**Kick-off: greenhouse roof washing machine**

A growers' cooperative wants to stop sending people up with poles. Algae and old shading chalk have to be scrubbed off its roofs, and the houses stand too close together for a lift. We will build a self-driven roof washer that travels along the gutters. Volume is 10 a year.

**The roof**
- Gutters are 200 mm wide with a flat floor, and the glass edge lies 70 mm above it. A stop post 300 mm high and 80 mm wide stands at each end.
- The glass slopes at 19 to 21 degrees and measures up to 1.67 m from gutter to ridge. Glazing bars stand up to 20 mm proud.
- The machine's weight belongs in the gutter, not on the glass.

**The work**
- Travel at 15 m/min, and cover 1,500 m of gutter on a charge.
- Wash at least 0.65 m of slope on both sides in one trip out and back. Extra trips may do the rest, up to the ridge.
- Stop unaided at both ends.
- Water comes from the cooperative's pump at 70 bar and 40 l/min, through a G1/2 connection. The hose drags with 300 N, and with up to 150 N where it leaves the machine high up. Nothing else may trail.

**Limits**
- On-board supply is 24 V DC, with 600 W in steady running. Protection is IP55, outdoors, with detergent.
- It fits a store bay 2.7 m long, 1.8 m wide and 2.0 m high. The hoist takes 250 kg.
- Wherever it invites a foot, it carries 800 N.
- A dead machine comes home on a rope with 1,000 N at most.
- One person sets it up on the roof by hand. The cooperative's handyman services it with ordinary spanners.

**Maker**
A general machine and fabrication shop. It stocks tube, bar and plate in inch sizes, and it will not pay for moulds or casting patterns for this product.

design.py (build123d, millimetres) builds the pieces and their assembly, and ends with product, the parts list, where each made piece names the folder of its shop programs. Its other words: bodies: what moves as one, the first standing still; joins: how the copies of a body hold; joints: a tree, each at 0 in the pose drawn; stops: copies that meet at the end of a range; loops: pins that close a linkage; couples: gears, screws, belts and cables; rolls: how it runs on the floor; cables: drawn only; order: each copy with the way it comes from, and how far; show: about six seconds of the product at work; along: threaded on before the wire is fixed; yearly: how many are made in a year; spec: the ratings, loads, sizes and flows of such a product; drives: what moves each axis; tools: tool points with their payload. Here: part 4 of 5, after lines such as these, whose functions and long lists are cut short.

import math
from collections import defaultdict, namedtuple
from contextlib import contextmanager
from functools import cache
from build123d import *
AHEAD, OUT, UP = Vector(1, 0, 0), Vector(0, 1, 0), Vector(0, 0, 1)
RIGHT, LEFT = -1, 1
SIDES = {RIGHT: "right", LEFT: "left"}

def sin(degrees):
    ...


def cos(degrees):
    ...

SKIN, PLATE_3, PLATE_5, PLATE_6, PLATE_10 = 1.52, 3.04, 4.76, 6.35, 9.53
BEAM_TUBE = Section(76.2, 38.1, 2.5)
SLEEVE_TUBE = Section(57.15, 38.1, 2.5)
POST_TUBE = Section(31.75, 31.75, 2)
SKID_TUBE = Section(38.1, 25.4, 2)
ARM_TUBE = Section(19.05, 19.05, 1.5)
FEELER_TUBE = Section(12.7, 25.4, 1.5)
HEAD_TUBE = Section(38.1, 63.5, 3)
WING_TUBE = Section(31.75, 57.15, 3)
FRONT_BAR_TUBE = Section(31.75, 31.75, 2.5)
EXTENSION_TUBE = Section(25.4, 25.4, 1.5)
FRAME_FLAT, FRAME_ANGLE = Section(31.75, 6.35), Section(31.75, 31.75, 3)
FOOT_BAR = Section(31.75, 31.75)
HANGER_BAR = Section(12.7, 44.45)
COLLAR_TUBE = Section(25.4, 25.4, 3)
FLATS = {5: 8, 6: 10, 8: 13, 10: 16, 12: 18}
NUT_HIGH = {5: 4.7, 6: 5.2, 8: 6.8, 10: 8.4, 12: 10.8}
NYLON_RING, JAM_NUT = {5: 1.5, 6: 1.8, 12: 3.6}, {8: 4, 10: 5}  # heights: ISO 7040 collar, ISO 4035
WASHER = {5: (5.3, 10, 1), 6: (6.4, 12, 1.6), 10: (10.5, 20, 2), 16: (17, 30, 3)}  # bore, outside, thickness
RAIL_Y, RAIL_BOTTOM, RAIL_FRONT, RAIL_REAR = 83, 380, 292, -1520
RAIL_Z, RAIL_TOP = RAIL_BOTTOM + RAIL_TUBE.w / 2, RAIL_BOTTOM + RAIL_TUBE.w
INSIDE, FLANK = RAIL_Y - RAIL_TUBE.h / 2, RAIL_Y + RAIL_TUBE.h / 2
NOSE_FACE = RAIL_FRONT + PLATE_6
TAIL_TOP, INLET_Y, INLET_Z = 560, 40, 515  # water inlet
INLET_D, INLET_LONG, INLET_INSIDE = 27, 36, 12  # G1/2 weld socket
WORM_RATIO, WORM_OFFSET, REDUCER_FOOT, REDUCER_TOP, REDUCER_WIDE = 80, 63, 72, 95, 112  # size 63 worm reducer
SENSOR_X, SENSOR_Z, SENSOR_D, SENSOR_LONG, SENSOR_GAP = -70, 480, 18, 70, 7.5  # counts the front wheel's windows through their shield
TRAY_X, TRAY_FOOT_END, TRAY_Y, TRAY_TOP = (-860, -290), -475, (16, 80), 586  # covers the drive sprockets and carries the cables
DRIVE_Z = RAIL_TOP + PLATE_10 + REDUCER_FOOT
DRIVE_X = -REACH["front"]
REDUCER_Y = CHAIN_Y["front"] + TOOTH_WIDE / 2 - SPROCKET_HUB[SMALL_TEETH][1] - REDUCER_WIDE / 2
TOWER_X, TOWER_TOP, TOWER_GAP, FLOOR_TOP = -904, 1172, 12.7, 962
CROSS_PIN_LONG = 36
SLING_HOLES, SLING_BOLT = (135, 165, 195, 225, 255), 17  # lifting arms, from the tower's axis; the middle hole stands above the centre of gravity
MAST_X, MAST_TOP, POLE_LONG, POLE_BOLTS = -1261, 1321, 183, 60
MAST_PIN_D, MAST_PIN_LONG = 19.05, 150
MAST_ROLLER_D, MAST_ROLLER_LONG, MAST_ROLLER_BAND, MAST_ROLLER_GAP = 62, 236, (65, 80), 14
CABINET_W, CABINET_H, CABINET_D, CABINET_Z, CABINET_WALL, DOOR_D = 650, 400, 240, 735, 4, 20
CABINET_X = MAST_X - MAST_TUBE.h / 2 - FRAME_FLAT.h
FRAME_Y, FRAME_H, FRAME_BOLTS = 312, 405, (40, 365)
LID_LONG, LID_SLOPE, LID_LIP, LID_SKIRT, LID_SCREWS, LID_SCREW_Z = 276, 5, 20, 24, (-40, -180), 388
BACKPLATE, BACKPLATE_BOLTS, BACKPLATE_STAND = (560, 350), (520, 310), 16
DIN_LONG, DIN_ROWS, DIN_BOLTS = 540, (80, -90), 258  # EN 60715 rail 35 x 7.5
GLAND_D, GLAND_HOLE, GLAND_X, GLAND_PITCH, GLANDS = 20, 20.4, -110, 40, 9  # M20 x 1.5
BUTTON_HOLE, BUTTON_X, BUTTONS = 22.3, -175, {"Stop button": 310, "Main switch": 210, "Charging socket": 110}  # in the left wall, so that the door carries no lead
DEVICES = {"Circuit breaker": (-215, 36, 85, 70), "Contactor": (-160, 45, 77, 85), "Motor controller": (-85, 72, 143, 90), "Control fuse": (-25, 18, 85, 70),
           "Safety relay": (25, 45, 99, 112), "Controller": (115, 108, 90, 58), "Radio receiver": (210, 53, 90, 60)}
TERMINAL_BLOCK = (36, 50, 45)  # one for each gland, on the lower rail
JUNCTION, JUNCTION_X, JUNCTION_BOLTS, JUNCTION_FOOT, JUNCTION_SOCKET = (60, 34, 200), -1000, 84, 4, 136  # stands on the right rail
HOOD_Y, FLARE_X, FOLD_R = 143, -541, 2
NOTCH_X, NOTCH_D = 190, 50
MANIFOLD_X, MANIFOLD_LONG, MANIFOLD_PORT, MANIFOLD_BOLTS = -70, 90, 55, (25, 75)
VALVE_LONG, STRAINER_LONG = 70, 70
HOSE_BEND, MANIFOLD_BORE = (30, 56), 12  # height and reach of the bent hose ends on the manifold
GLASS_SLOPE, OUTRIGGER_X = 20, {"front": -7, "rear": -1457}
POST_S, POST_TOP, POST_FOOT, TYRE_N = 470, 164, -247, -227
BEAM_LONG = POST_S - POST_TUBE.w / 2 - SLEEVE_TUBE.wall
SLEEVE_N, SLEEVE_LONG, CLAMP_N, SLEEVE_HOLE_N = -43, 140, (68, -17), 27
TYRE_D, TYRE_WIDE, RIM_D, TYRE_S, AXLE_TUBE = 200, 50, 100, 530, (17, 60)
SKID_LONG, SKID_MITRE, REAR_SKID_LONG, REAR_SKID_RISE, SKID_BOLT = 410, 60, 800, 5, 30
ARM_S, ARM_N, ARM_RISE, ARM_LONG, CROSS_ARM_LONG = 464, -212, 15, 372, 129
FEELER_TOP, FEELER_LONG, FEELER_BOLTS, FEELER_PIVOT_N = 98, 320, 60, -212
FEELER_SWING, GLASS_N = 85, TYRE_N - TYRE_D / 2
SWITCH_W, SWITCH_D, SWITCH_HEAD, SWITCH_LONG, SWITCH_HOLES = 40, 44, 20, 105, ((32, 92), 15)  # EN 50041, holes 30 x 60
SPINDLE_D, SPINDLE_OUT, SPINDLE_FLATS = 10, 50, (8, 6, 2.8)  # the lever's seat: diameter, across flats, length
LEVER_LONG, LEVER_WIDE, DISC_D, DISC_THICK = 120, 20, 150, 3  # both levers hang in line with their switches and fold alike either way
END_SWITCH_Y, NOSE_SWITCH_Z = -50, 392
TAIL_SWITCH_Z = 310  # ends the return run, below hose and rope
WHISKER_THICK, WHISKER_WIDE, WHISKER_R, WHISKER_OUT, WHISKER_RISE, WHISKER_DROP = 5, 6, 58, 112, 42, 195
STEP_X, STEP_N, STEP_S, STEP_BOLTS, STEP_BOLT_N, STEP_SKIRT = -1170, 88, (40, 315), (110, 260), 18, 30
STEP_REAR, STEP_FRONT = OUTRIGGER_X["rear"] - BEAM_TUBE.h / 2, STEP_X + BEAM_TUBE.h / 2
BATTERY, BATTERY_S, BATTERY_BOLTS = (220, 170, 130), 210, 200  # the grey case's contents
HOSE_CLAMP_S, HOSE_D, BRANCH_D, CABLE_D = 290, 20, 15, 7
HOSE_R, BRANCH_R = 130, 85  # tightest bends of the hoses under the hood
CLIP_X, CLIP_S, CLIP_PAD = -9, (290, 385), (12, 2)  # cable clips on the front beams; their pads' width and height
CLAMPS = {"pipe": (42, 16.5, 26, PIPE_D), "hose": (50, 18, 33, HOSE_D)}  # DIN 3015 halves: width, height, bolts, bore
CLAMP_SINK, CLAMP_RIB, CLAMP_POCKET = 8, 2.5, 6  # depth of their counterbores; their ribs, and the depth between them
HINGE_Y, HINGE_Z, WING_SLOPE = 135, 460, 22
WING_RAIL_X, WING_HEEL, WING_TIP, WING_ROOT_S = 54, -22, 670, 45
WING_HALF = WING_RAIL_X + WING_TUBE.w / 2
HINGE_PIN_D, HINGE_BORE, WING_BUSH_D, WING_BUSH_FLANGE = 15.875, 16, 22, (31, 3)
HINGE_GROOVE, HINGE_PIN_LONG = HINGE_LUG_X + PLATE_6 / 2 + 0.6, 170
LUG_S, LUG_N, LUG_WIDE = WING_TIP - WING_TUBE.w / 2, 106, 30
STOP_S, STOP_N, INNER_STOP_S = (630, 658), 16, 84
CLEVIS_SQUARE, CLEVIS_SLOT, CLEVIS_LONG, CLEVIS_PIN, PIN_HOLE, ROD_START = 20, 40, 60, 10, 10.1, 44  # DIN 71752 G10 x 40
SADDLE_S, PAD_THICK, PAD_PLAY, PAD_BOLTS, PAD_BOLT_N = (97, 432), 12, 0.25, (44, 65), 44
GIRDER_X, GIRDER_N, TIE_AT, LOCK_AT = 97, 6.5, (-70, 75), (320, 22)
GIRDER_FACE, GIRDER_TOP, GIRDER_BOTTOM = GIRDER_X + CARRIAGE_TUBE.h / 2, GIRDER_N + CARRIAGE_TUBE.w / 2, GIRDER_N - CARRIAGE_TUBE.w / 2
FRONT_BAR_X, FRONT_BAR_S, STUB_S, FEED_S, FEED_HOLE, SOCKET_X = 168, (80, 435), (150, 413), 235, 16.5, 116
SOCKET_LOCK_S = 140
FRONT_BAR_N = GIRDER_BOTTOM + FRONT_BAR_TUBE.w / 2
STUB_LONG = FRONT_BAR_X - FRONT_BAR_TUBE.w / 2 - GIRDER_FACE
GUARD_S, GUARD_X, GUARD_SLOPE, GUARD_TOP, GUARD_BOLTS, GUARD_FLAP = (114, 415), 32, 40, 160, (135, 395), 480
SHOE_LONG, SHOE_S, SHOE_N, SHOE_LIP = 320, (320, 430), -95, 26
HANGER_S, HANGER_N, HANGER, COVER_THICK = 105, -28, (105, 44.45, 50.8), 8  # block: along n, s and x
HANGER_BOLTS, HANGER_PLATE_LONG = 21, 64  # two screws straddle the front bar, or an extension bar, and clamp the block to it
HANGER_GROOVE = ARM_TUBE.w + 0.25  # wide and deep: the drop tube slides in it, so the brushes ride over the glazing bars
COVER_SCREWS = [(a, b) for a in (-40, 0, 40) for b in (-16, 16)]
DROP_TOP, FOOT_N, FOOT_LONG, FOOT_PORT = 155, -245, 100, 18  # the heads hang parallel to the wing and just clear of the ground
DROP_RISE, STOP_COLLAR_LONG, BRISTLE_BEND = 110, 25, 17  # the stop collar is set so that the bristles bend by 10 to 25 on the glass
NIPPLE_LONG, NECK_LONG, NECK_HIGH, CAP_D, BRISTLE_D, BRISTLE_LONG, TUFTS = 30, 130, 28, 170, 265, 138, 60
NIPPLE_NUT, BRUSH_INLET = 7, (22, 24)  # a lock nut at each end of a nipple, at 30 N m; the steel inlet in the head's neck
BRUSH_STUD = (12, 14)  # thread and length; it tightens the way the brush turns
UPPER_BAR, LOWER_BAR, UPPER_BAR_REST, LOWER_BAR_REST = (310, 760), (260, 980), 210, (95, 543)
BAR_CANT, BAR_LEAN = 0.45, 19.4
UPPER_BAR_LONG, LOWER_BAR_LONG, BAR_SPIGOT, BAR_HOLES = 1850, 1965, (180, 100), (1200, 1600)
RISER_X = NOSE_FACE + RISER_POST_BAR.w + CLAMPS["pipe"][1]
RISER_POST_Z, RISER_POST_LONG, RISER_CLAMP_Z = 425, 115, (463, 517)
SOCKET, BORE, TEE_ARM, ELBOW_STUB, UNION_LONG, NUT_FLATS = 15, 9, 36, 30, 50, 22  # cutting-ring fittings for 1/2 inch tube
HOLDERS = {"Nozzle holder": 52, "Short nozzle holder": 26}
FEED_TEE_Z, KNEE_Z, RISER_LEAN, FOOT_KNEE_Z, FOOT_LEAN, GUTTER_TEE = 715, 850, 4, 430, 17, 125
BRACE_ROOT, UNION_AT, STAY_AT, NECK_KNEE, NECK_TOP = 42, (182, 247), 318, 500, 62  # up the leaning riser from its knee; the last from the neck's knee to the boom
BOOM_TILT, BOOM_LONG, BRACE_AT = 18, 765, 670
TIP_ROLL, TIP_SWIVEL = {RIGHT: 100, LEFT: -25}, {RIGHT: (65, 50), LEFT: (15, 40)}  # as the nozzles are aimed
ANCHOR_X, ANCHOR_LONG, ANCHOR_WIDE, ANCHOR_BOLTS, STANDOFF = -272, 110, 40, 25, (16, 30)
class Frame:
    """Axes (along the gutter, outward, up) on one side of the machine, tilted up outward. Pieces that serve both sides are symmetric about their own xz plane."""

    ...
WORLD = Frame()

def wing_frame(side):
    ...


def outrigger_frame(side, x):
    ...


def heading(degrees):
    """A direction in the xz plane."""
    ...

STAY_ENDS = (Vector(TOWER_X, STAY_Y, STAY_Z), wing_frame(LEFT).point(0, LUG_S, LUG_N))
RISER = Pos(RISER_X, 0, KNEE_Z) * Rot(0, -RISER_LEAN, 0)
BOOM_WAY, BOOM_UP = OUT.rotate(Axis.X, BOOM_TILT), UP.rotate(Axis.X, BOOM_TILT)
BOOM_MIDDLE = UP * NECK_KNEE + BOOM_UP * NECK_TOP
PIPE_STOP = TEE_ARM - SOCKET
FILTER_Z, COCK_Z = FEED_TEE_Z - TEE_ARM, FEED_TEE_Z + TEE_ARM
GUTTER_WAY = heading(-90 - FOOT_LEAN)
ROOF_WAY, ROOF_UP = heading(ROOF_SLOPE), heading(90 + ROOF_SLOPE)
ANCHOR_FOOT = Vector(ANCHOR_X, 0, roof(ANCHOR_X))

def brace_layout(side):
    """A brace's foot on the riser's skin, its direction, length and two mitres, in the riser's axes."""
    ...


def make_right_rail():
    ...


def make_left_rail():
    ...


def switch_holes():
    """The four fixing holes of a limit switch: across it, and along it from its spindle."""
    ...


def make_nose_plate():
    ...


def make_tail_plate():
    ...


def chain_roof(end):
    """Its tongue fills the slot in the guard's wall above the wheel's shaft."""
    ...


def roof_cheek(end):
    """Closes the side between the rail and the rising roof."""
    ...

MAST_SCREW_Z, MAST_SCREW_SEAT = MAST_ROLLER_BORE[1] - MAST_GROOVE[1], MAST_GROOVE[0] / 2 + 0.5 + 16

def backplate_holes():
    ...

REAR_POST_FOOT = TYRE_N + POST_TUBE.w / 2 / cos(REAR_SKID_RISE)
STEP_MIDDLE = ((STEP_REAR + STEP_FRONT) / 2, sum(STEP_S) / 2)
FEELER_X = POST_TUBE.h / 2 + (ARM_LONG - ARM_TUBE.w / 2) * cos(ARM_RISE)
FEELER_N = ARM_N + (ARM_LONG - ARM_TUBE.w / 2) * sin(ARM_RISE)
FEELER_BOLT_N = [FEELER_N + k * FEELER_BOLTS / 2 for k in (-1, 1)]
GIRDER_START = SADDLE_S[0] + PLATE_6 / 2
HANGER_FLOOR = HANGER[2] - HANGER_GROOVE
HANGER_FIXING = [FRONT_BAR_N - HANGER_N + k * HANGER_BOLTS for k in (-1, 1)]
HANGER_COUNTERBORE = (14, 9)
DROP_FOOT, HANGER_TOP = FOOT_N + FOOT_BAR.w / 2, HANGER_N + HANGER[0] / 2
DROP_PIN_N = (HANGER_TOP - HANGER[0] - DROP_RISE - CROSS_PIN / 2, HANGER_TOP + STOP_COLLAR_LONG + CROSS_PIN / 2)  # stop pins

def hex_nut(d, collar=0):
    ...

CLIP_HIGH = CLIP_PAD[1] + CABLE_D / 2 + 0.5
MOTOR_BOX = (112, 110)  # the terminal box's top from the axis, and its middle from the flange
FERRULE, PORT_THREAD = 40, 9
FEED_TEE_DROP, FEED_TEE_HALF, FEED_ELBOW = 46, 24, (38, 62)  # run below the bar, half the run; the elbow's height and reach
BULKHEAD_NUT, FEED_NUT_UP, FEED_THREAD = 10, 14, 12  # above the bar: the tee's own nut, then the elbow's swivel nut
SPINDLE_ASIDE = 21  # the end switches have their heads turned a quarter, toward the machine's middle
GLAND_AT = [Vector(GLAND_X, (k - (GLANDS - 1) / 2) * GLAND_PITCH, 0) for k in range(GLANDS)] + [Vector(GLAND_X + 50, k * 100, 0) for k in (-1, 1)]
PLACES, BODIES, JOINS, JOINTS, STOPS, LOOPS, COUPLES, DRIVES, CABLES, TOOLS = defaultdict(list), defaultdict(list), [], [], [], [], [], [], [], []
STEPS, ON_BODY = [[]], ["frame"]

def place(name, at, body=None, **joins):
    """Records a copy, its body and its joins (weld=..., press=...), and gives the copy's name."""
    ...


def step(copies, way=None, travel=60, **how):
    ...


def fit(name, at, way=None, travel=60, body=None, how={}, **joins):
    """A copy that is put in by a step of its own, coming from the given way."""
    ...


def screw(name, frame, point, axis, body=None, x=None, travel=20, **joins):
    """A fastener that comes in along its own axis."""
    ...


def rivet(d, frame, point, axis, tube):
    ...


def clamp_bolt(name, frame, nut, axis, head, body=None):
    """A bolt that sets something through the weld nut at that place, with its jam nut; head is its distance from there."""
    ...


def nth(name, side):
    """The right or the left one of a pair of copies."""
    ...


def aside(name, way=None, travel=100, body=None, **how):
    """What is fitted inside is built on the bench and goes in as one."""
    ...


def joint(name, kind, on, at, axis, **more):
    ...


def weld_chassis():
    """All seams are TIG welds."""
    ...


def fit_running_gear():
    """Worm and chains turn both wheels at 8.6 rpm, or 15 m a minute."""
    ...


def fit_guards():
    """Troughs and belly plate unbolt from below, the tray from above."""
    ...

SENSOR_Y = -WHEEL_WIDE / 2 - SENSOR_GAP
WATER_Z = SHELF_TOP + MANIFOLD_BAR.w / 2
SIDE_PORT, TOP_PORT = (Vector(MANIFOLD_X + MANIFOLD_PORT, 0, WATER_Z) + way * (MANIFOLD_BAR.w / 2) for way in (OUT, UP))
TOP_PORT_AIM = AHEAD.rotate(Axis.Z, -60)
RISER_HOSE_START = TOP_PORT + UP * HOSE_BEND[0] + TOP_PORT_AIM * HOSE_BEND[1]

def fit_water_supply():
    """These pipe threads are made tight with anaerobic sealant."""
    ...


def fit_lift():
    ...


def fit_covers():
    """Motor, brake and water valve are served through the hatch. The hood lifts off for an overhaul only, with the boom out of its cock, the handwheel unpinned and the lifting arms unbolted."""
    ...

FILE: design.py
def fit_steps():
    for k in SIDES:
        f = outrigger_frame(k, 0)
        for s in STEP_BOLTS:
            rivet(6, f, (STEP_REAR, s, STEP_BOLT_N), -AHEAD, nth("Rear beam", k))
            rivet(6, f, (STEP_FRONT, s, STEP_BOLT_N), AHEAD, nth("Step beam", k))
        fit("Tread plate", f.at((*STEP_MIDDLE, STEP_N), UP, OUT), how={"path": [[0, 0, 115], list(f.way(OUT) * 500)]})
        fit(f"{SIDES[k].title()} cheek", f.at((STEP_REAR - PLATE_3, 0, 0), AHEAD, OUT * k), -AHEAD)
        for s in STEP_BOLTS:
            screw("Bolt M6x20", f, (STEP_REAR - 2 * PLATE_3, s, STEP_BOLT_N), -AHEAD)
            screw("Bolt M6x20", f, (STEP_FRONT + PLATE_3, s, STEP_BOLT_N), AHEAD)
        fit("Battery", f.at((STEP_MIDDLE[0], BATTERY_S, STEP_N - PLATE_3), UP, OUT), f.way(-UP), 140)
        for j in (-1, 1):
            screw("Bolt M6x12", f, (STEP_MIDDLE[0] + j * BATTERY_BOLTS / 2, BATTERY_S, STEP_N), UP)


CABINET = Frame(LEFT, (CABINET_X, 0, CABINET_Z))
BLOCK_AT = [-at.Y for at in GLAND_AT[:GLANDS]] + [k * (GLANDS + 1) / 2 * GLAND_PITCH for k in (1, -1)]


def on_backplate(along, up, out):
    return Vector(-BACKPLATE_STAND - out, -along, CABINET_H / 2 + up)


def fit_cabinet():
    with aside("cabinet", -AHEAD):
        fit("Cabinet", CABINET.at((0, 0, 0)))
        for at in GLAND_AT:
            screw("Gland", CABINET, at, -UP)
            screw("Gland nut", CABINET, at + UP * CABINET_WALL, UP)
        with aside("switchgear", -AHEAD, 230):
            fit("Backplate", CABINET.at(on_backplate(0, 0, 0), -AHEAD, -OUT))
            for up, row in zip(DIN_ROWS, ([(name, size[0]) for name, size in DEVICES.items()], [("Terminal block", along) for along in BLOCK_AT])):
                rail = fit("DIN rail", CABINET.at(on_backplate(0, up, PLATE_3), -AHEAD, -OUT), -AHEAD)
                for k in (-1, 1):
                    screw("Cap screw M5x12", CABINET, on_backplate(k * DIN_BOLTS, up, PLATE_3 + 1), -AHEAD)
                    screw("Lock nut M5", CABINET, on_backplate(k * DIN_BOLTS, up, 0), AHEAD)
                for name, along in row:
                    fit(name, CABINET.at(on_backplate(along, up, PLATE_3), -AHEAD, -OUT), -AHEAD, 20, snap=rail)
        for along, up in backplate_holes():
            screw("Cap screw M6x12", CABINET, on_backplate(along, up, PLATE_3), -AHEAD)
        for name, z in BUTTONS.items():
            screw(name, CABINET, (BUTTON_X, CABINET_W / 2, z), OUT)
            screw(f"{name} contacts", CABINET, (BUTTON_X, CABINET_W / 2 - CABINET_WALL, z), -OUT)
        fit("Cabinet door", CABINET.at((0, 0, 0)), -AHEAD)
        fit("Cabinet lid", CABINET.at((0, 0, 0)), UP)
        for k in SIDES:
            for x in LID_SCREWS:
                screw("Cap screw M5x10", CABINET, (x, k * (CABINET_W / 2 + SKIN), LID_SCREW_Z), OUT * k)
    for k in SIDES:
        for z in FRAME_BOLTS:
            screw("Bolt M8x16", CABINET, (FRAME_ANGLE.wall, k * FRAME_Y, z), AHEAD)
    cap = MAST_TOP + PLATE_10 + POLE_LONG
    for k in SIDES:
        rivet(8, WORLD, (MAST_X, k * POLE_BOLTS, MAST_TOP), UP, "Mast yoke-1")
    with aside("pole", UP):
        plate = fit("Pole plate", Pos(MAST_X, 0, MAST_TOP))
        pole = fit("Pole", Pos(MAST_X, 0, MAST_TOP + PLATE_10), UP, weld=plate)
        with aside("pole top", UP):
            lid = fit("Pole cap", Pos(MAST_X, 0, cap), weld=pole)
            fit("Mast pin", Pos(MAST_X, 0, cap), UP, weld=lid)
    for k in SIDES:
        screw("Bolt M8x30", WORLD, (MAST_X, k * POLE_BOLTS, MAST_TOP + PLATE_10), UP)
    foot = Vector(MAST_X, 0, cap + PLATE_5 + MAST_ROLLER_GAP)
    fit("Mast roller", Pos(foot), UP, MAST_PIN_LONG, "mast roller")
    screw("Cap screw M6x16", WORLD, foot + Vector(-MAST_SCREW_SEAT, 0, MAST_SCREW_Z), -AHEAD, "mast roller")  # its head seats in the roller, and its tip runs free in the pin's groove
    joint("mast roller", "hinge", "frame", (MAST_X, 0, cap + 100), UP)


HANGER_FACE = FRONT_BAR_X + FRONT_BAR_TUBE.w / 2
DROP_X = HANGER_FACE + HANGER_FLOOR + HANGER_GROOVE / 2
FEED_TEE_N = GIRDER_BOTTOM - FEED_TEE_DROP
BAR_TOP = FRONT_BAR_N + FRONT_BAR_TUBE.w / 2
FEED_ELBOW_N = BAR_TOP + FEED_NUT_UP
STOP_REACH = FLATS[6] / 2 + PLATE_6 / 2
CARRIAGE_RANGE = (INNER_STOP_S + STOP_REACH - SADDLE_S[0], STOP_S[0] - STOP_REACH - SADDLE_S[1])


def build_carriage(k, w):
    """Welded from stainless tube between two saddles; gives the saddles' names."""
    girder = fit("Girder", w.at((GIRDER_X, GIRDER_START, GIRDER_N), OUT, UP))
    saddles = [fit("Saddle", w.at((0, s, 0)), w.way(OUT * j), weld=girder) for s, j in zip(SADDLE_S, (-1, 1))]
    fit("Carriage tie", w.at((TIE_AT[0], GIRDER_START, TIE_AT[1]), OUT, UP), w.way(UP), weld=saddles)
    screw("Weld nut", w, (GIRDER_FACE, *LOCK_AT), AHEAD, x=OUT, weld=girder)
    stubs = [fit("Bar stub", w.at((GIRDER_FACE, s, FRONT_BAR_N), AHEAD, UP), AHEAD, weld=girder) for s in STUB_S]
    bar = fit("Front bar", w.at((FRONT_BAR_X, FRONT_BAR_S[0], FRONT_BAR_N), OUT, AHEAD), AHEAD, weld=stubs)
    fit("Eye plate", w.at((GIRDER_FACE + STUB_LONG / 2, STUB_S[1], BAR_TOP)), w.way(UP), weld=stubs[1])
    socket = fit("Bar socket", w.at((SOCKET_X, GIRDER_START, GIRDER_BOTTOM - FRONT_BAR_TUBE.w / 2), OUT, UP), w.way(-UP), weld=girder)
    under = (SOCKET_X, SOCKET_LOCK_S, GIRDER_BOTTOM - FRONT_BAR_TUBE.w)
    screw("Weld nut", w, under, -UP, weld=socket)
    clamp_bolt("Bolt M10x20", w, under, -UP, NUT_HIGH[10] + JAM_NUT[10])
    face = SOCKET_X + FRONT_BAR_TUBE.w / 2
    hanger = fit("Shoe hanger", w.at((face + PLATE_6 / 2, 0, 0), UP, OUT), w.way(-UP), weld=socket)
    fit("Shoe", w.at((face, sum(SHOE_S) / 2, SHOE_N)), w.way(-UP), weld=hanger)
    for s, j in zip(SADDLE_S, (1, -1)):
        for i in (-1, 1):
            fit("Guide pad", w.at((0, s + j * (PLATE_6 + PAD_THICK) / 2, 0), UP, AHEAD * i), how={"path": [list(w.way(OUT * j) * 135), list(w.way(-UP) * 180)]})
            for x in PAD_BOLTS:
                seat = Vector(i * x, s + j * (PLATE_6 / 2 + PAD_THICK), PAD_BOLT_N)
                screw("Washer M6", w, seat, OUT * j)
                screw("Bolt M6x20", w, seat + OUT * (j * WASHER[6][2]), OUT * j)
    for s in GUARD_BOLTS:
        rivet(6, w, (GIRDER_X, s, GIRDER_TOP), UP, girder)
    fit(f"{SIDES[k].title()} guard", Pos(w.origin) * Rot(k * WING_SLOPE, 0, 0), w.way(UP), 130)
    for s in GUARD_BOLTS:
        screw("Bolt M6x16", w, (GIRDER_X, s, GIRDER_TOP + SKIN), UP)
    screw("Eye M8", w, (GIRDER_FACE + STUB_LONG / 2, STUB_S[1], BAR_TOP + PLATE_10), UP, x=Vector(1, -1, 0))
    return saddles


def hang_brushes(k, w):
    """The brushes stand square to the wing. The carriage is moved out by half their spacing for the return run, which washes the strip between them.
    For wider bays the hanger is clamped to an extension bar in the socket, with a pair of longer hoses."""
    word, carriage, drop, setting = SIDES[k], f"{SIDES[k]} carriage", f"{SIDES[k]} drop", f"{SIDES[k]} collar"
    with aside(f"{word} feed tee", w.way(-UP), 70):
        fit("Feed tee", w.at((FRONT_BAR_X, FEED_S, GIRDER_BOTTOM)))
        for j in (-1, 1):
            screw("Branch hose end", w, (FRONT_BAR_X + j * FEED_TEE_HALF, FEED_S, FEED_TEE_N), AHEAD * j)
    screw("Bulkhead nut", w, (FRONT_BAR_X, FEED_S, BAR_TOP), UP, x=OUT, travel=30)
    screw("Feed elbow", w, (FRONT_BAR_X, FEED_S, FEED_ELBOW_N), UP, x=OUT)
    fit("Hanger plate", w.at((HANGER_FACE - FRONT_BAR_TUBE.w - HANGER_BAR.w / 2, HANGER_S, FRONT_BAR_N - HANGER_PLATE_LONG / 2)), w.way(UP), 80)
    block = fit("Hanger block", w.at((HANGER_FACE, HANGER_S, HANGER_N), AHEAD, UP), AHEAD)
    for n in HANGER_FIXING:
        fit("Cap screw M8x70", w.at((HANGER_FACE + HANGER_FLOOR - HANGER_COUNTERBORE[1], HANGER_S, HANGER_N + n), AHEAD), AHEAD, 105)
    with aside(drop, AHEAD, 80, drop):
        foot = fit("Brush foot", w.at((DROP_X - FOOT_LONG / 2, HANGER_S, FOOT_N), AHEAD, OUT))
        tube = fit("Drop tube", w.at((DROP_X, HANGER_S, DROP_FOOT), UP, OUT), w.way(UP), weld=foot)
        middle = Vector(DROP_X, HANGER_S, HANGER_TOP + STOP_COLLAR_LONG / 2)
        with aside(setting, w.way(UP), DROP_TOP - HANGER_TOP + 5, setting):
            collar = fit("Stop collar", w.at((DROP_X, HANGER_S, HANGER_TOP), UP, -OUT))
            screw("Small weld nut", w, middle - OUT * (COLLAR_TUBE.w / 2), -OUT, weld=collar)
        thumb = screw("Thumb screw M6x16", w, middle - OUT * (ARM_TUBE.w / 2 + 16), -OUT, setting)
        pins = [fit("Cross pin", w.at((DROP_X, HANGER_S - CROSS_PIN_LONG / 2, n), OUT), w.way(OUT), 40, press=tube) for n in DROP_PIN_N]
        for j, which in ((-1, "outer"), (1, "inner")):
            screw("Branch hose end", w, (DROP_X + j * FOOT_LONG / 2, HANGER_S, FOOT_N), AHEAD * j)
            name, neck = f"{word} {which} brush", OUT * j
            port = Vector(DROP_X + j * FOOT_PORT, HANGER_S, FOOT_N) - neck * (FOOT_BAR.w / 2)
            with aside(f"{name} nipple", w.way(-neck), 20):
                fit("Brush nipple", w.at(port, -neck))
                screw("Nipple nut", w, port - neck * NIPPLE_NUT, neck)
                screw("Nipple nut", w, port - neck * (NIPPLE_LONG - NIPPLE_NUT), -neck)
            centre = port - neck * (NIPPLE_LONG + NECK_LONG) - UP * NECK_HIGH
            at = w.at(centre, UP, neck)
            unit = [place("Brush head", at), place("Brush spindle", at, name)]
            step([*unit, place("Brush inlet", at)], w.way(-neck), 30)
            fit("Brush", at, w.way(-UP), BRUSH_STUD[1] + 2, name)
            joint(name, "hinge", drop, w.point(centre), w.way(UP))
            DRIVES.append({"joint": name, "by": unit, "rated": 3, "peak": 5, "speed": 720})
    face = HANGER_FACE + HANGER[2]
    fit("Hanger cover", w.at((face, HANGER_S, HANGER_N), AHEAD, UP), AHEAD)
    for n, s in COVER_SCREWS:
        screw("Cap screw M5x16", w, (face + COVER_THICK, HANGER_S + s, HANGER_N + n), AHEAD)
    joint(drop, "slide", carriage, w.point(DROP_X, HANGER_S, HANGER_N), w.way(UP), range=[0, DROP_RISE], holds_by="load")  # hangs on its collar until a glazing bar lifts it
    joint(setting, "slide", drop, w.point(middle), w.way(-UP), range=[0, DROP_RISE], holds_by=[thumb, tube], after={drop: DROP_RISE})
    STOPS.extend({"joint": name, "at": at, "between": pair} for name, at, *pair in
                 ((drop, 0, collar, block), (drop, DROP_RISE, pins[0], block), (setting, 0, collar, pins[1]), (setting, DROP_RISE, collar, block)))


def fit_wing(k):
    word, w, side = SIDES[k], wing_frame(k), Frame(k)
    wing, carriage, stay = f"{word} wing", f"{word} carriage", f"{word} stay"
    with aside(wing, w.way(OUT), 80, wing):  # the ladder is welded from aluminium tube
        rails = [fit("Wing rail", w.at((-WING_RAIL_X, WING_HEEL, 0), OUT, -AHEAD))]
        rungs = [fit("Wing rung", w.at((WING_TUBE.w / 2 - WING_RAIL_X, s, 0), AHEAD, OUT), AHEAD, weld=rails[0]) for s in (WING_ROOT_S, LUG_S)]
        rails.append(fit("Wing rail", w.at((WING_RAIL_X, WING_HEEL, 0), OUT, AHEAD), AHEAD, weld=rungs))
        fit("Wing end", w.at((0, WING_TIP + PLATE_5 / 2, 0)), w.way(OUT), weld=rails)
        lug = fit("Wing lug", w.at((0, LUG_S, LUG_N), UP, OUT), w.way(UP), weld=rungs[1])
        with aside(carriage, w.way(-OUT), 520, carriage):
            saddles = build_carriage(k, w)
        lock = screw("Thumb screw M10x60", w, (WING_HALF + 60, *LOCK_AT), AHEAD, carriage)  # fingers give 500 N, which holds 200 N along the wing
        stops = []
        for s, n in [(INNER_STOP_S, 0), *((s, j * STOP_N) for s in STOP_S for j in (1, -1))]:
            rivet(6, w, (WING_HALF, s, n), AHEAD, rails[1])
            stops.append(screw("Bolt M6x16", w, (WING_HALF, s, n), AHEAD))
        for j, rail in zip((-1, 1), rails):
            fit("Wing bush", w.at((j * (WING_HALF + WING_BUSH_FLANGE[1]), 0, 0), -AHEAD * j), AHEAD * j, 40, press=rail)
    fit("Hinge pin", w.at((-HINGE_PIN_LONG / 2, 0, 0), AHEAD), AHEAD, HINGE_PIN_LONG + 5)
    for j in (-1, 1):
        fit("E-clip 12", side.at((TOWER_X + j * HINGE_GROOVE, HINGE_Y, HINGE_Z), AHEAD * j, UP), -UP, 25)
    top, tip = STAY_ENDS
    run = (tip - top).normalized()
    with aside(stay, side.way(AHEAD.cross(run)), 50, stay):
        fit("Stay rod", side.at(top + run * ROD_START, run))
        for end, way in ((top, run), (tip, -run)):
            fit("Nut M10", side.at(end + way * CLEVIS_LONG, way), side.way(-way), 30)
            fit("Clevis", side.at(end, way, AHEAD.cross(way)), side.way(-way), 30)
    for end in STAY_ENDS:
        fit("Clevis pin", side.at(end + AHEAD * (CLEVIS_SQUARE / 2), AHEAD), AHEAD, 30, stay)
        fit("E-clip 8", side.at(end - AHEAD * (CLEVIS_SQUARE / 2 + 0.1), -AHEAD, -UP), UP, 20, stay)
    head = TOWER_TOP + HEAD_TUBE.w / 2
    fit("Lifting arm", side.at((TOWER_X, FLANK + PLATE_10 / 2, head)), side.way(OUT))
    for j in (-1, 1):
        screw("Bolt M10x35", side, (TOWER_X + j * SLING_BOLT, FLANK + PLATE_10, head), OUT)
    ON_BODY.append(carriage)
    hang_brushes(k, w)
    ON_BODY.pop()
    joint(wing, "hinge", "frame", w.origin, AHEAD * k)
    joint(stay, "hinge", "lift", side.point(top), AHEAD)
    LOOPS.append({"between": [stay, wing], "at": list(side.point(tip)), "axis": list(AHEAD)})
    joint(carriage, "slide", wing, w.point(0, SADDLE_S[1], 0), w.way(OUT), range=list(CARRIAGE_RANGE), holds_by=[lock, rails[1]])
    STOPS.extend({"joint": carriage, "at": at, "between": pair} for at, *pair in zip(CARRIAGE_RANGE, saddles, stops))
    TOOLS.append({"on": f"Brush foot-{len(PLACES['Brush foot'])}", "at": list(w.point(DROP_X, HANGER_S, FOOT_N)), "payload_kg": 0.5})  # the water in it


TAB_S = ARM_S - ARM_TUBE.w / 2 - CROSS_ARM_LONG
SWITCH_S = TAB_S - PLATE_6 - FEELER_TUBE.w - PLATE_6
ARM_WAY, ARM_UP = heading(ARM_RISE), heading(90 + ARM_RISE)
ARM_START, TIES = Vector(POST_TUBE.h / 2, ARM_S, ARM_N), (175, 250, 320)
LOOP_FOOT = 100  # here the cable's loop meets the arm; it lies free from there to the first tie, so that the post can go down
POST_RANGE = (SLEEVE_N - POST_TOP - 3, 95.5)  # from out of the sleeve until the tyre meets it; both bolts grip down to -85


def fit_feeler(k, f, post):
    """The glass holds the lever folded and the switch closed; at the roof's end the disc drops and opens it, and on the way back the roof's edge folds it forward."""
    word = SIDES[k]
    lever, disc = f"{word} feeler", f"{word} disc"
    fit("Feeler post", f.at((FEELER_X, TAB_S - PLATE_6 - FEELER_TUBE.w / 2, FEELER_TOP - FEELER_LONG), UP, OUT), f.way(-OUT))
    fit("Switch plate", f.at((FEELER_X, SWITCH_S + PLATE_6 / 2, FEELER_PIVOT_N)), f.way(-OUT))
    for n in FEELER_BOLT_N:
        screw("Bolt M6x25", f, (FEELER_X, TAB_S, n), OUT)
    pivot, hang = Vector(FEELER_X, SWITCH_S, FEELER_PIVOT_N), -UP
    unit = [place("Feeler switch", f.at(pivot, -OUT, UP)), place("Switch spindle", f.at(pivot, -OUT, hang), lever)]
    step(unit, f.way(-OUT))
    for across, along in switch_holes()[::3]:
        screw("Cap screw M5x45", f, pivot + Vector(across, 5 - SWITCH_D, along), -OUT)
    seat = pivot - OUT * SPINDLE_OUT
    middle = seat + hang * LEVER_LONG
    with aside(lever, f.way(-OUT), 30, lever):
        fit("Feeler lever", f.at(seat, -OUT, hang))
        fit("Feeler disc", f.at(middle + OUT * 0.2, OUT), f.way(OUT), body=disc)
        screw("Disc screw", f, middle + OUT * (DISC_THICK + 0.4), OUT)
        screw("Nut M6", f, middle - OUT * PLATE_3, -OUT)
    screw("Washer M5", f, seat - OUT * PLATE_3, -OUT, lever)
    screw("Cap screw M5x10", f, seat - OUT * (PLATE_3 + WASHER[5][2]), -OUT, lever)
    joint(lever, "hinge", post, f.point(pivot), f.way(OUT * k), range=[-FEELER_SWING, FEELER_SWING], holds_by="load")  # the spring in the switch brings it back
    joint(disc, "hinge", lever, f.point(middle + OUT * 1.7), f.way(OUT * k))


def fit_outrigger(k, end):
    f, body, tyre = outrigger_frame(k, OUTRIGGER_X[end]), f"{SIDES[k]} {end} post", f"{SIDES[k]} {end} tyre"
    with aside(body, f.way(-UP), 220, body):
        if end == "front":
            post = axle_seat = fit("Front post", f.at((0, POST_S, POST_FOOT), UP, OUT))
            fit("Front skid", f.at((-SKID_LONG / 2, POST_S, POST_FOOT - SKID_TUBE.w / 2), AHEAD, UP), f.way(-UP), weld=post)
            arm = fit("Feeler arm", f.at(ARM_START, ARM_WAY, ARM_UP), AHEAD, weld=post)
            cross = fit("Feeler cross arm", f.at((FEELER_X, ARM_S - ARM_TUBE.w / 2, FEELER_N), -OUT, ARM_UP), f.way(-OUT), weld=arm)
            fit("Feeler tab", f.at((FEELER_X, TAB_S - PLATE_6 / 2, FEELER_N)), f.way(-OUT), weld=cross)
        else:
            run, up = heading(REAR_SKID_RISE), heading(90 + REAR_SKID_RISE)
            post = fit("Rear post", f.at((0, POST_S, REAR_POST_FOOT)))
            heel = Vector(0, POST_S, TYRE_N) - run * (REAR_SKID_LONG / 2)
            axle_seat = fit("Rear skid", f.at(heel, run, up), f.way(-UP), weld=post)
        fit("Axle spacer", f.at((0, POST_S - POST_TUBE.w / 2, TYRE_N), OUT), f.way(OUT), weld=axle_seat)
        if end == "front":
            fit_feeler(k, f, body)
            for along in TIES:
                fit("Cable tie", f.at(ARM_START + ARM_WAY * along, ARM_WAY, ARM_UP), how={"in_place": "tied"}, tie=arm)
        else:
            fit("Skid spacer", f.at(heel + run * SKID_BOLT, up, run), f.way(-run), 45)
            screw("Bolt M6x40", f, heel + run * SKID_BOLT + up * (POST_TUBE.w / 2), up, x=OUT)
            screw("Lock nut M6", f, heel + run * SKID_BOLT - up * (POST_TUBE.w / 2), -up, x=OUT)
        fit("Tube plug", f.at((0, POST_S, POST_TOP)), f.way(UP), 20, press=post)
        screw("Bolt M12x120", f, (0, POST_S - POST_TUBE.w / 2, TYRE_N), -OUT)
        hub = f.at((0, TYRE_S, TYRE_N), OUT)
        step([place("Tyre axle", hub), place("Tyre rim", hub, tyre), place("Tyre", hub, tyre)], f.way(OUT), 90)
        screw("Lock nut M12", f, (0, TYRE_S + AXLE_TUBE[1] / 2, TYRE_N), OUT)
    face = BEAM_LONG + SLEEVE_TUBE.w
    bolts = [clamp_bolt("Bolt M10x40", f, (0, face, n), OUT, POST_S + POST_TUBE.w / 2 + 40 - face) for n in CLAMP_N]
    joint(body, "slide", "frame", f.point(0, POST_S, 0), f.way(UP), range=list(POST_RANGE), holds_by=[bolts[1], post], comes_out=True)
    STOPS.append({"joint": body, "at": POST_RANGE[1], "between": [f"Tyre-{len(PLACES['Tyre'])}", f"Post sleeve-{len(PLACES['Tyre'])}"]})
    joint(tyre, "hinge", body, f.point(0, TYRE_S, TYRE_N), f.way(OUT * k))
    if end == "front":
        high, bolts = CLAMPS["hose"][1:3]
        seat = -BEAM_TUBE.w / 2 - PLATE_10
        fit("Hose clamp half", f.at((0, HOSE_CLAMP_S, seat), -UP, OUT), f.way(-UP))
        fit("Hose clamp half", f.at((0, HOSE_CLAMP_S, seat - 2 * high), UP, OUT), f.way(-UP))
        for j in (-1, 1):
            screw("Cap screw M6x35", f, (0, HOSE_CLAMP_S + j * bolts / 2, seat - 2 * high + CLAMP_SINK), -UP)
        for s in CLIP_S:
            fit("Cable clip", f.at((CLIP_X, s, BEAM_TUBE.w / 2)), f.way(UP), 20, glue=nth("Front beam", k))


END_SWITCH = {"nose": (Vector(NOSE_FACE, END_SWITCH_Y, NOSE_SWITCH_Z), 1), "tail": (Vector(RAIL_REAR - PLATE_6, END_SWITCH_Y, TAIL_SWITCH_Z), -1),
              "second tail": (Vector(RAIL_REAR - PLATE_6, -END_SWITCH_Y, TAIL_SWITCH_Z), -1)}  # middle of its back, and the way it faces


def fit_end_switch(end):
    """It trips at 20 degrees, and the whisker gives way for another 40 mm while the machine stops."""
    (back, j), body = END_SWITCH[end], f"{end} whisker"
    inward, like_nose = OUT * math.copysign(1, -back.Y), back.Y * j < 0  # the second tail switch has its head turned like the nose switch
    pivot = back + AHEAD * (j * SPINDLE_ASIDE) - inward * SPINDLE_ASIDE
    seat = pivot + inward * SPINDLE_OUT
    with aside(f"{end} switch", AHEAD * j, body=body):
        step([place("Nose switch" if like_nose else "Tail switch", WORLD.at(back, AHEAD * j, UP), "frame"), place("Switch spindle", WORLD.at(pivot, inward))])
        fit("Whisker", WORLD.at(seat + inward * (0 if like_nose else WHISKER_THICK), OUT * j, AHEAD * j), inward)
        screw("Washer M5", WORLD, seat + inward * WHISKER_THICK, inward)
        screw("Cap screw M5x12", WORLD, seat + inward * (WHISKER_THICK + WASHER[5][2]), inward)
    for across, along in switch_holes()[::3]:
        screw("Cap screw M5x45", WORLD, back + Vector(j * (SWITCH_D - 5), -across if like_nose else across, along), AHEAD * j)  # the diagonal that misses the rail's wall
    joint(body, "hinge", "frame", pivot + inward * 30, OUT * j, range=[-30, 60], holds_by="load")  # the spring in the switch brings it back


def pose(origin, z, x):
    return Plane(origin, x_dir=x, z_dir=z).location


def fit_nozzles(base, tee, middle, run, aims, holders=HOLDERS):
    """An elbow, a holder and a nozzle at each end of a tee's run."""
    turn = lambda v: (base * Pos(v)).position - base.position
    for way, aim, holder in zip((run, -run), aims, holders):
        corner = middle + way * (PIPE_STOP + ELBOW_STUB)
        elbow = fit("Elbow", base * pose(corner, way, aim), turn(way), 30, crimp=tee)
        fit(holder, base * pose(corner + aim * TEE_ARM, aim, way), turn(aim), 30, crimp=elbow)
        fit("Nozzle", base * pose(corner + aim * (TEE_ARM + HOLDERS[holder]), aim, way), turn(aim), 20)


FEED_BRANCH = Vector(sin(20), -cos(20), 0)
FEED_AIM = UP.cross(FEED_BRANCH) * -sin(30) - UP * cos(30)
FEED_CORNER = Vector(RISER_X, 0, FEED_TEE_Z) + FEED_BRANCH * (PIPE_STOP + ELBOW_STUB)

def fit_riser():
    high, bolts = CLAMPS["pipe"][1:3]
    base, foot, lean = Pos(RISER_X, 0, 0), Vector(RISER_X, 0, 0), heading(90 + RISER_LEAN)
    turn = lambda v: (RISER * Pos(v)).position - RISER.position
    for z in RISER_CLAMP_Z:
        fit("Pipe clamp half", WORLD.at((RISER_X - high, 0, z), AHEAD, OUT), AHEAD)
    with aside("riser", ROOF_WAY, 700):
        pipe = low = fit("Foot pipe", base)
        middle = foot + UP * FOOT_KNEE_Z + GUTTER_WAY * GUTTER_TEE
        tee = fit("Tee", pose(middle, -GUTTER_WAY, OUT), GUTTER_WAY, 30, crimp=pipe)
        fit_nozzles(Location(), tee, middle, OUT, [heading(-90 - FOOT_LEAN + 62)] * 2, ["Short nozzle holder"] * 2)
        last = fit("Line filter", WORLD.at(foot + UP * FILTER_Z, -UP), UP, 30, crimp=pipe)
        tee = fit("Tee", pose(foot + UP * FEED_TEE_Z, FEED_BRANCH, UP), UP, 30, crimp=last)
        fit("Riser hose end", pose(FEED_CORNER, FEED_BRANCH, FEED_AIM), FEED_BRANCH, 30, crimp=tee)
        last = fit("Boom cock", pose(foot + UP * COCK_Z, UP, Vector(-1, -1, 0)), UP, 30, crimp=tee)
        riser = fit("Riser pipe", base, UP, 30, crimp=last)
        last = fit("Union", RISER * Pos(0, 0, UNION_AT[0] + UNION_LONG / 2), lean, 30, crimp=riser)
        last = fit("Riser link", RISER * Pos(0, 0, UNION_AT[0] + UNION_LONG - SOCKET), lean, 30, crimp=last)
        last = fit("Union", RISER * Pos(0, 0, UNION_AT[1] + UNION_LONG / 2), lean, 30, crimp=last)
        neck = fit("Neck pipe", RISER * Rot(0, 0, -90), lean, 30, crimp=last)
        top = fit("Tee", RISER * pose(BOOM_MIDDLE, -BOOM_UP, BOOM_WAY), turn(BOOM_UP), 30, crimp=neck)
        for k, word in SIDES.items():
            out = BOOM_WAY * k
            boom = fit("Boom pipe", RISER * pose(BOOM_MIDDLE + out * PIPE_STOP, out, AHEAD), turn(out), 30, crimp=top)
            start, way = brace_layout(k)[:2]
            fit(f"{word.title()} brace", RISER * pose(start, way, AHEAD.cross(way) * k), turn(AHEAD), 30, weld=[riser, boom])
            middle, run = BOOM_MIDDLE + out * BOOM_LONG, AHEAD * cos(TIP_ROLL[k]) + BOOM_UP * sin(TIP_ROLL[k])
            tee = fit("Tee", RISER * pose(middle, -out, run), turn(out), 30, crimp=boom)
            fit_nozzles(RISER, tee, middle, run, [out * cos(a) + out.cross(run) * sin(a) for a in TIP_SWIVEL[k]])
        stay = fit("Riser stay", Location(), -AHEAD, weld=neck)
        fit("Anchor plate", WORLD.at(ANCHOR_FOOT + ROOF_UP * STANDOFF[1], ROOF_UP, ROOF_WAY), -AHEAD, weld=stay)
    for z in RISER_CLAMP_Z:
        fit("Pipe clamp half", WORLD.at((RISER_X + high, 0, z), -AHEAD, OUT), AHEAD, clamp=low)
        for k in SIDES:
            screw("Cap screw M6x35", WORLD, (RISER_X + high - CLAMP_SINK, k * bolts / 2, z), AHEAD)
    for k in (-1, 1):
        screw("Bolt M8x16", WORLD, ANCHOR_FOOT + ROOF_WAY * (k * ANCHOR_BOLTS) + ROOF_UP * (STANDOFF[1] + PLATE_5), ROOF_UP, x=OUT)


def lay_bars():
    """The two extension bars lie loose and are lifted off before work. One rests on the front beam, one against the hood."""
    w, half, corner = wing_frame(RIGHT), EXTENSION_TUBE.w / 2, BEAM_TUBE.wall + 1
    on_beam = outrigger_frame(RIGHT, OUTRIGGER_X["front"]).point(BEAM_TUBE.h / 2 - corner, UPPER_BAR_REST, BEAM_TUBE.w / 2 + BAR_CANT)
    on_hood = Vector(LOWER_BAR_REST[0], -HOOD_Y - BAR_LEAN, LOWER_BAR_REST[1])
    for body, (s, overhang), rest in (("lower bar", LOWER_BAR, on_hood), ("upper bar", UPPER_BAR, on_beam)):
        ridge = w.point(GUARD_X + SKIN, s, GUARD_TOP)
        run = (rest - ridge).normalized()
        up = w.way(OUT).cross(run).normalized()
        at = pose(ridge + up * half - run * overhang, run, up)
        with aside(body, body=body, way=-run, travel=LOWER_BAR_LONG + 100):
            bar = fit(body.capitalize(), at)
            if body == "upper bar":
                fit("Bar spigot", at * Pos(0, 0, UPPER_BAR_LONG + BAR_SPIGOT[1] - BAR_SPIGOT[0]), run, 100, weld=bar)
        joint(body, "slide", "frame", ridge, -run, range=[0, LOWER_BAR_LONG], loose=True)


weld_chassis()
fit_running_gear()
fit_guards()
fit_water_supply()
fit_lift()
fit_covers()
fit_steps()
fit_cabinet()
for hand in SIDES:
    fit_wing(hand)
    for which_end in OUTRIGGER_X:
        fit_outrigger(hand, which_end)
fit_riser()
for which_end in END_SWITCH:
    fit_end_switch(which_end)
lay_bars()


# ======== Hoses and cables; their runs under the hood ========
# They are tied to the tray, the shelf legs and the rails; only the ties on the feeler arms and the front beams are drawn

def cable(d, finish, first, last, *runs):
    """Each run is a body and its points. It leaves along first and arrives along last; between, it follows its neighbours."""
    stations = [(body, Vector(p)) for body, points in runs for p in points]
    points = [p for _, p in stations]
    ways = [first, *((b - a) / (b - a).length ** 2 + (c - b) / (c - b).length ** 2 for a, b, c in zip(points, points[1:], points[2:])), last]
    CABLES.append({"d": d, "finish": finish, "through": [[body, list(p), list(way.normalized())] for (body, p), way in zip(stations, ways)]})


def bends(radius, *corners):
    """Evenly spaced points along straight runs with round bends between them."""
    path = Wire(FilletPolyline(*corners, radius=radius).edges())
    count = round(3 * path.length / radius)
    return [path.position_at(k / count) for k in range(count + 1)]


def through(frame, *points):
    return [frame.point(p) for p in points]


HOSE, GREY_SHEATH, BLACK_SHEATH, BLUE_SHEATH, RED_SHEATH = "black rubber", "#d4d4cf plastic", "black plastic", "blue plastic", "red plastic"
GLAND_LONG, LANE_Z, HOSE_LANE = 26, TRAY_TOP + 4.5, (45, TRAY_TOP + 20)
ON_RAIL = RAIL_TOP + 5
LANES = {"right feeler": 22, "nose switch": 33, "sensor": 43, "valve": 53, "left feeler": 64}  # y of each cable on the tray
GLAND_OF = {name: i for i, name in enumerate(["right battery", "right feeler", "nose switch", "tail switch", "motor", "sensor", "valve", "left feeler", "left battery", "junction", "second tail switch"])}


def lay_hoses():
    y, z = HOSE_LANE
    cable(HOSE_D, HOSE, AHEAD, AHEAD, ("frame", [(RAIL_REAR + INLET_INSIDE + FERRULE, INLET_Y, INLET_Z), (MAST_X, INLET_Y, 600), (TOWER_X, y, 630), (-700, y, z + 2), (-480, y, z + 2), (TRAY_X[1] - 20, 35, z + 10),
                                                 (MANIFOLD_X - VALVE_LONG - FERRULE, 0, WATER_Z)]))
    start, end = RISER_HOSE_START, FEED_CORNER + FEED_AIM * (FERRULE + 8)
    cable(BRANCH_D, HOSE, TOP_PORT_AIM, -FEED_AIM, ("frame", bends(BRANCH_R, start, start + TOP_PORT_AIM * (BRANCH_R + 2), (58, -128, 420), (252, -172, 420), end + FEED_AIM * 70, end)))
    for k, word in SIDES.items():
        side, w = Frame(k), wing_frame(k)
        clamped = [outrigger_frame(LEFT, OUTRIGGER_X["front"]).point(x, HOSE_CLAMP_S, -BEAM_TUBE.w / 2 - PLATE_10 - CLAMPS["hose"][1]) for x in (NOTCH_X - OUTRIGGER_X["front"], -60)]
        start = SIDE_PORT + Vector(HOSE_BEND[1], HOSE_BEND[0], 0)
        cable(HOSE_D, HOSE, AHEAD, w.way(-OUT),
              ("frame", through(side, *bends(HOSE_R, start, (NOTCH_X, start.Y, start.Z), (NOTCH_X, 183, clamped[0].Z), *clamped))),
              (f"{word} carriage", through(side, (-175, 402, 480), (-321, 440, 522), (-467, 500, 570), (-570, 545, 640), (-660, 525, 690), (-722, 455, 662))
               + through(w, (FRONT_BAR_X, FEED_S + FEED_ELBOW[1], FEED_ELBOW_N + FEED_ELBOW[0]))))
        loops = {1: [(317, 235, -55), (401, 225, -40), (471, 190, -45), (501, 150, -100), (462, 115, -192), (385, 105, -240)],
                 -1: [(26, 220, -105), (-17, 180, -182), (15, 130, -232), (80, 107, -246)]}
        for j, loop in loops.items():
            start, end = (FRONT_BAR_X + j * (FEED_TEE_HALF + FERRULE), FEED_S, FEED_TEE_N), (DROP_X + j * (FOOT_LONG / 2 + FERRULE), HANGER_S, FOOT_N)
            cable(BRANCH_D, HOSE, AHEAD * j, -AHEAD * j, (f"{word} carriage", through(w, start, *loop[:2])), (f"{word} drop", through(w, *loop[2:], end)))


def terminal(name, end, offset=0):
    """A point on the upper (1) or lower (-1) terminals of a device in the cabinet."""
    middle, _, high, _ = DEVICES[name]
    return CABINET.point(on_backplate(middle + offset, DIN_ROWS[0] + end * high / 2, 24))


def block(gland, end, offset=0):
    """The same on the terminal block of a gland."""
    return CABINET.point(on_backplate(BLOCK_AT[GLAND_OF[gland]] + offset, DIN_ROWS[1] + end * TERMINAL_BLOCK[1] / 2, 24))


def from_gland(name, *points):
    """From a terminal block down through its gland."""
    at = GLAND_AT[GLAND_OF[name]]
    start, inside = block(name, -1), CABINET.point(at + UP * 9)
    return [*bends(34, start, start - UP * 32, inside + UP * 32, inside), *through(CABINET, at, at - UP * GLAND_LONG, at - UP * (GLAND_LONG + 2)), *points]


def lane(name, first):
    """From a gland, between the mast's legs and the tower's posts, and along the tray."""
    y = LANES[name]
    return from_gland(name, (CABINET_X - 65, (GLAND_AT[GLAND_OF[name]].Y + first) / 2, 664), (CABINET_X, first, 662), (MAST_X + 60, first, 668), (TOWER_X, first, LANE_Z + 9),
                      (-720, y, LANE_Z + 1), (-620, y, LANE_Z + 1), (-480, y, LANE_Z), (TRAY_X[1] + 8, y, LANE_Z))


#         Main switch, both poles: behind it lies everything but the charging socket, which goes straight to the batteries.
# Power rail, 24 V 30 A: main switch, circuit breaker, contactor, motor controller; 4 mm2.
# Control rail, 24 V 3 A: circuit breaker, control fuse; feeds safety relay, controller and radio receiver; 1 mm2.
# Motor, 19 A and 25 A at peak: motor controller, 30 A, which cuts out below 21 V; two 4 mm2 cores of the motor cable.
# Brake, 24 V 0.8 A: the motor controller's brake output in series with a contact of the safety relay; two 1 mm2 cores of that cable. It closes at every stop and without power.
# Water valve, 24 V 0.5 A, shut without power: controller output in series with a contact of the safety relay; 3 x 0.75 mm2.
# Safety relay, which drops contactor, brake and valve, has these inputs of two channels each:
#         stop button, normally closed, 4 x 0.75 mm2 inside the cabinet;
#         the radio receiver's stop channel, which opens with the stop button on the operator's transmitter and when its signal is lost;
#         nose switch and both tail switches, normally closed, 4 x 0.75 mm2 each;
#         two feeler switches, normally open and held closed by the glass in either sense, so that a cut cable stops it too; 4 x 0.75 mm2 each.
#         After a trip at one end it allows only the way back, and tells the controller.
# Wheel sensor, 24 V PNP: controller's counter input, 3 x 0.34 mm2. It slows the machine before the ends and finds a stall; it ends no run.
# Junction box, for an optional vent switch: controller input, 3 x 0.75 mm2.
# The brushes turn by water and have no leads.
def lay_cables():
    nose, tail, second = (back + Vector(20 * j, 0, SWITCH_LONG + 23) for back, j in END_SWITCH.values())
    cable(6, GREY_SHEATH, -UP, -UP, ("frame", from_gland("second tail switch", (CABINET_X - 66, 97, 664), (CABINET_X - 110, 88, 634), (RAIL_REAR + 25, 70, 622), (second.X, 68, TAIL_TOP - 10), (second.X, 64, 495), second)))
    cable(CABLE_D, GREY_SHEATH, -UP, -UP, ("frame", from_gland("tail switch", (CABINET_X - 130, -44, 662), (RAIL_REAR + 25, END_SWITCH_Y, 622), (tail.X, END_SWITCH_Y, TAIL_TOP - 10), tail)))
    box = Vector(DRIVE_X - WORM_OFFSET + MOTOR_BOX[0] - 30, REDUCER_Y + 47, DRIVE_Z + REDUCER_TOP + MOTOR_BOX[1])
    cable(11, BLACK_SHEATH, -UP, -OUT, ("frame", from_gland("motor", (CABINET_X - 60, -6, 650), (MAST_X, -8, 650), (TOWER_X, -8, 700), (DRIVE_X - 180, 50, box.Z), (box.X - 45, 50, box.Z), box)))
    cable(6, BLACK_SHEATH, -UP, AHEAD, ("frame", from_gland("junction", (CABINET_X - 50, -75, 655), (CABINET_X - 10, -46, 630), (MAST_X + 60, -46, 625), (JUNCTION_X - 90, -RAIL_Y, 620), (JUNCTION_X - JUNCTION[0] / 2, -RAIL_Y, 620))))
    coil = Vector(MANIFOLD_X - VALVE_LONG / 2, 19, WATER_Z + 55)
    cable(6, BLACK_SHEATH, -UP, -OUT, ("frame", lane("valve", 14)[:-1] + [(-330, 53, 596), (-245, 56, 612), (coil.X - 40, 55, coil.Z), coil]))
    cable(6, BLACK_SHEATH, -UP, OUT, ("frame", lane("sensor", 6) + [(-250, 22, 578), (-195, -28, 548), (-140, -95, 515), (SENSOR_X - 20, -120, 485), (SENSOR_X, SENSOR_Y - SENSOR_LONG, SENSOR_Z)]))
    coiled = [Vector(272 + a / 50, -40 + 34 * cos(a), 530 - 34 * sin(a)) for a in range(-180, 541, 45)]
    cable(CABLE_D, GREY_SHEATH, -UP, -UP, ("frame", lane("nose switch", -20) + [(-250, 10, 576), (-200, -38, 540), (-150, -85, 485), (-110, -91, ON_RAIL + 3), (-50, -92, ON_RAIL), (100, -88, ON_RAIL), (200, -85, ON_RAIL + 4), (255, -85, 490)]
                                           + coiled + [nose + Vector(-18 + 18 * cos(a), -12 + 12 * cos(a), 24 + 22 * sin(a)) for a in range(180, -1, -30)] + [nose]))
    for k, word in SIDES.items():
        f, step_frame = outrigger_frame(k, OUTRIGGER_X["front"]), outrigger_frame(k, STEP_MIDDLE[0])
        on_beam, on_arm = BEAM_TUBE.w / 2 + CLIP_HIGH, ARM_START + ARM_UP * (ARM_TUBE.w / 2 + CABLE_D / 2 + 0.15)
        cross = [(-250, -3, 572), (-205, -47, 535)] if k == RIGHT else [(-250, 58, 578), (-195, 56, 552), (-168, 68, 520)]
        cross += [(-155, k * 76, 485), (-115, k * 80, ON_RAIL + 3), (-65, k * 80, ON_RAIL + 1), (-28, k * 90, ON_RAIL + 6)]
        cable(CABLE_D, GREY_SHEATH, -UP, f.way(-UP),
              ("frame", lane(f"{word} feeler", 22 if k == LEFT else -40) + cross + through(f, (-10, 50, on_beam), (-22, 120, on_beam - 2), (-25, 210, on_beam - 6), (-22, 245, on_beam - 2), *[(CLIP_X, s + j, on_beam) for s in CLIP_S for j in (-8, 8)], (18, 424, 52), (64, 442, 8))),
              (f"{word} front post", through(f, (74, 455, -70), (54, 462, -125), (54, ARM_S, -155), (72, ARM_S, -176), *[on_arm + ARM_WAY * (along + k) for along in (LOOP_FOOT, *TIES) for k in (-12, 12)], (358, 445, -100), (380, 395, -92), (399, 352, -62), (392, 314, -32), (373, 291, -44), (FEELER_X, SWITCH_S - 20, FEELER_PIVOT_N + SWITCH_LONG + 23))))
        lead = Vector(0, BATTERY_S - BATTERY[1] / 2 - 14, STEP_N - PLATE_3 - 40)
        cable(10, BLACK_SHEATH, -UP, step_frame.way(OUT), ("frame", from_gland(f"{word} battery", (CABINET_X - 105, k * 120, 620), (CABINET_X - 80, k * 70, 540), (STEP_MIDDLE[0] - 10, k * 80, 480))
                                                          + through(step_frame, lead - OUT * 60, lead)))


def wire_cabinet():
    """Red leads carry the motor's current and blue ones the controls'."""
    feeds = [("motor", "Motor controller", 0), ("junction", "Controller", 30), ("sensor", "Controller", -30),
             *[(gland, "Safety relay", 17.5 - 7 * i) for i, gland in enumerate(["right feeler", "nose switch", "tail switch", "motor", "valve", "left feeler"])]]
    for i, (gland, name, offset) in enumerate(feeds):
        power = name == "Motor controller"
        start, end = block(gland, 1, -8 if power else 8), terminal(name, -1, offset)
        run, level = end.Y - start.Y, Vector(start.X - 6 * (i // 4), 0, start.Z + 24 + 6 * (i % 4))
        across = [level + OUT * (start.Y + math.copysign(24, run)), level + OUT * (end.Y - math.copysign(24, run))] if abs(run) > 110 else []
        cable(6 if power else 4, RED_SHEATH if power else BLUE_SHEATH, UP, UP, ("frame", [start, *across, end]))
    over_the_top = [("Circuit breaker", "Contactor", RED_SHEATH), ("Contactor", "Motor controller", RED_SHEATH), ("Control fuse", "Safety relay", BLUE_SHEATH),
                    ("Safety relay", "Controller", BLUE_SHEATH), ("Controller", "Radio receiver", BLUE_SHEATH), ("Circuit breaker", "Control fuse", BLUE_SHEATH),
                    ("Contactor", "Safety relay", BLUE_SHEATH), ("Motor controller", "Safety relay", BLUE_SHEATH), ("Motor controller", "Controller", BLUE_SHEATH),
                    ("Safety relay", "Radio receiver", BLUE_SHEATH)]
    for i, (a, b, finish) in enumerate(over_the_top):
        passed = list(DEVICES).index(b) - list(DEVICES).index(a) - 1
        start, end = terminal(a, 1, 5 if passed else -3), terminal(b, 1, -6 if passed else 3)
        crest = CABINET_Z + CABINET_H - 26 if passed else max(start.Z, end.Z) + 20
        arch = [Vector(start.X - 5 * (i - 5), y, crest) for y in (start.Y - 45, start.Y - 55, end.Y + 55, end.Y + 45)] if passed else [Vector(start.X, (start.Y + end.Y) / 2, crest)]
        cable(4, finish, UP, -UP, ("frame", [start, *arch, end]))
    start, end = block("right battery", 1), block("left battery", 1, 12)
    cable(6, RED_SHEATH, UP, -UP, ("frame", [start, start + Vector(-26, 40, 40), end + Vector(-26, -40, 40), end]))
    start, end = block("second tail switch", 1), terminal("Safety relay", -1, -22)  # runs behind the other leads
    cable(4, BLUE_SHEATH, UP, UP, ("frame", [start, *[(start.X + 8, y, start.Z + 32) for y in (start.Y - 30, start.Y - 45, end.Y + 45, end.Y + 30)], end]))
    to_the_wall = [("Main switch", 8, block("left battery", 1), -UP), ("Main switch", -8, terminal("Circuit breaker", -1), UP),
                   ("Charging socket", 0, block("left battery", 1, -12), -UP), ("Stop button", 0, terminal("Safety relay", -1), UP)]
    for name, offset, end, way in to_the_wall:
        start = CABINET.point(BUTTON_X + offset, CABINET_W / 2 - CABINET_WALL - 43, BUTTONS[name])
        corner = Vector(start.X + 25, end.Y, end.Z - 36 * way.Z)
        cable(6, BLUE_SHEATH if name == "Stop button" else RED_SHEATH, -OUT, way, ("frame", [start, (start.X + 4, (start.Y + end.Y) / 2 - 10, (start.Z + corner.Z) / 2), corner + AHEAD * 15, end - AHEAD * 30 - way * 36, end]))


lay_hoses()
lay_cables()
wire_cabinet()


def copies(name, piece):
    return [at * piece for at in PLACES[name]]


if __name__ == "__main__":
    assembly = Compound(children=[
        *copies("Right rail", make_right_rail()),  # Right rail
        *copies("Nose plate", make_nose_plate()),  # Nose plate
        *copies("Left rail", make_left_rail()),  # Left rail
        *copies("Front roof cheek", roof_cheek("front")),  # Front roof cheek
        *copies("Front chain roof", chain_roof("front")),  # Front chain roof
        *copies("Rear roof cheek", roof_cheek("rear")),  # Rear roof cheek
        *copies("Rear chain roof", chain_roof("rear")),  # Rear chain roof
        *copies("Tail plate", make_tail_plate()),  # Tail plate
        *copies("Weld nut", hex_nut(10)),  # Weld nut
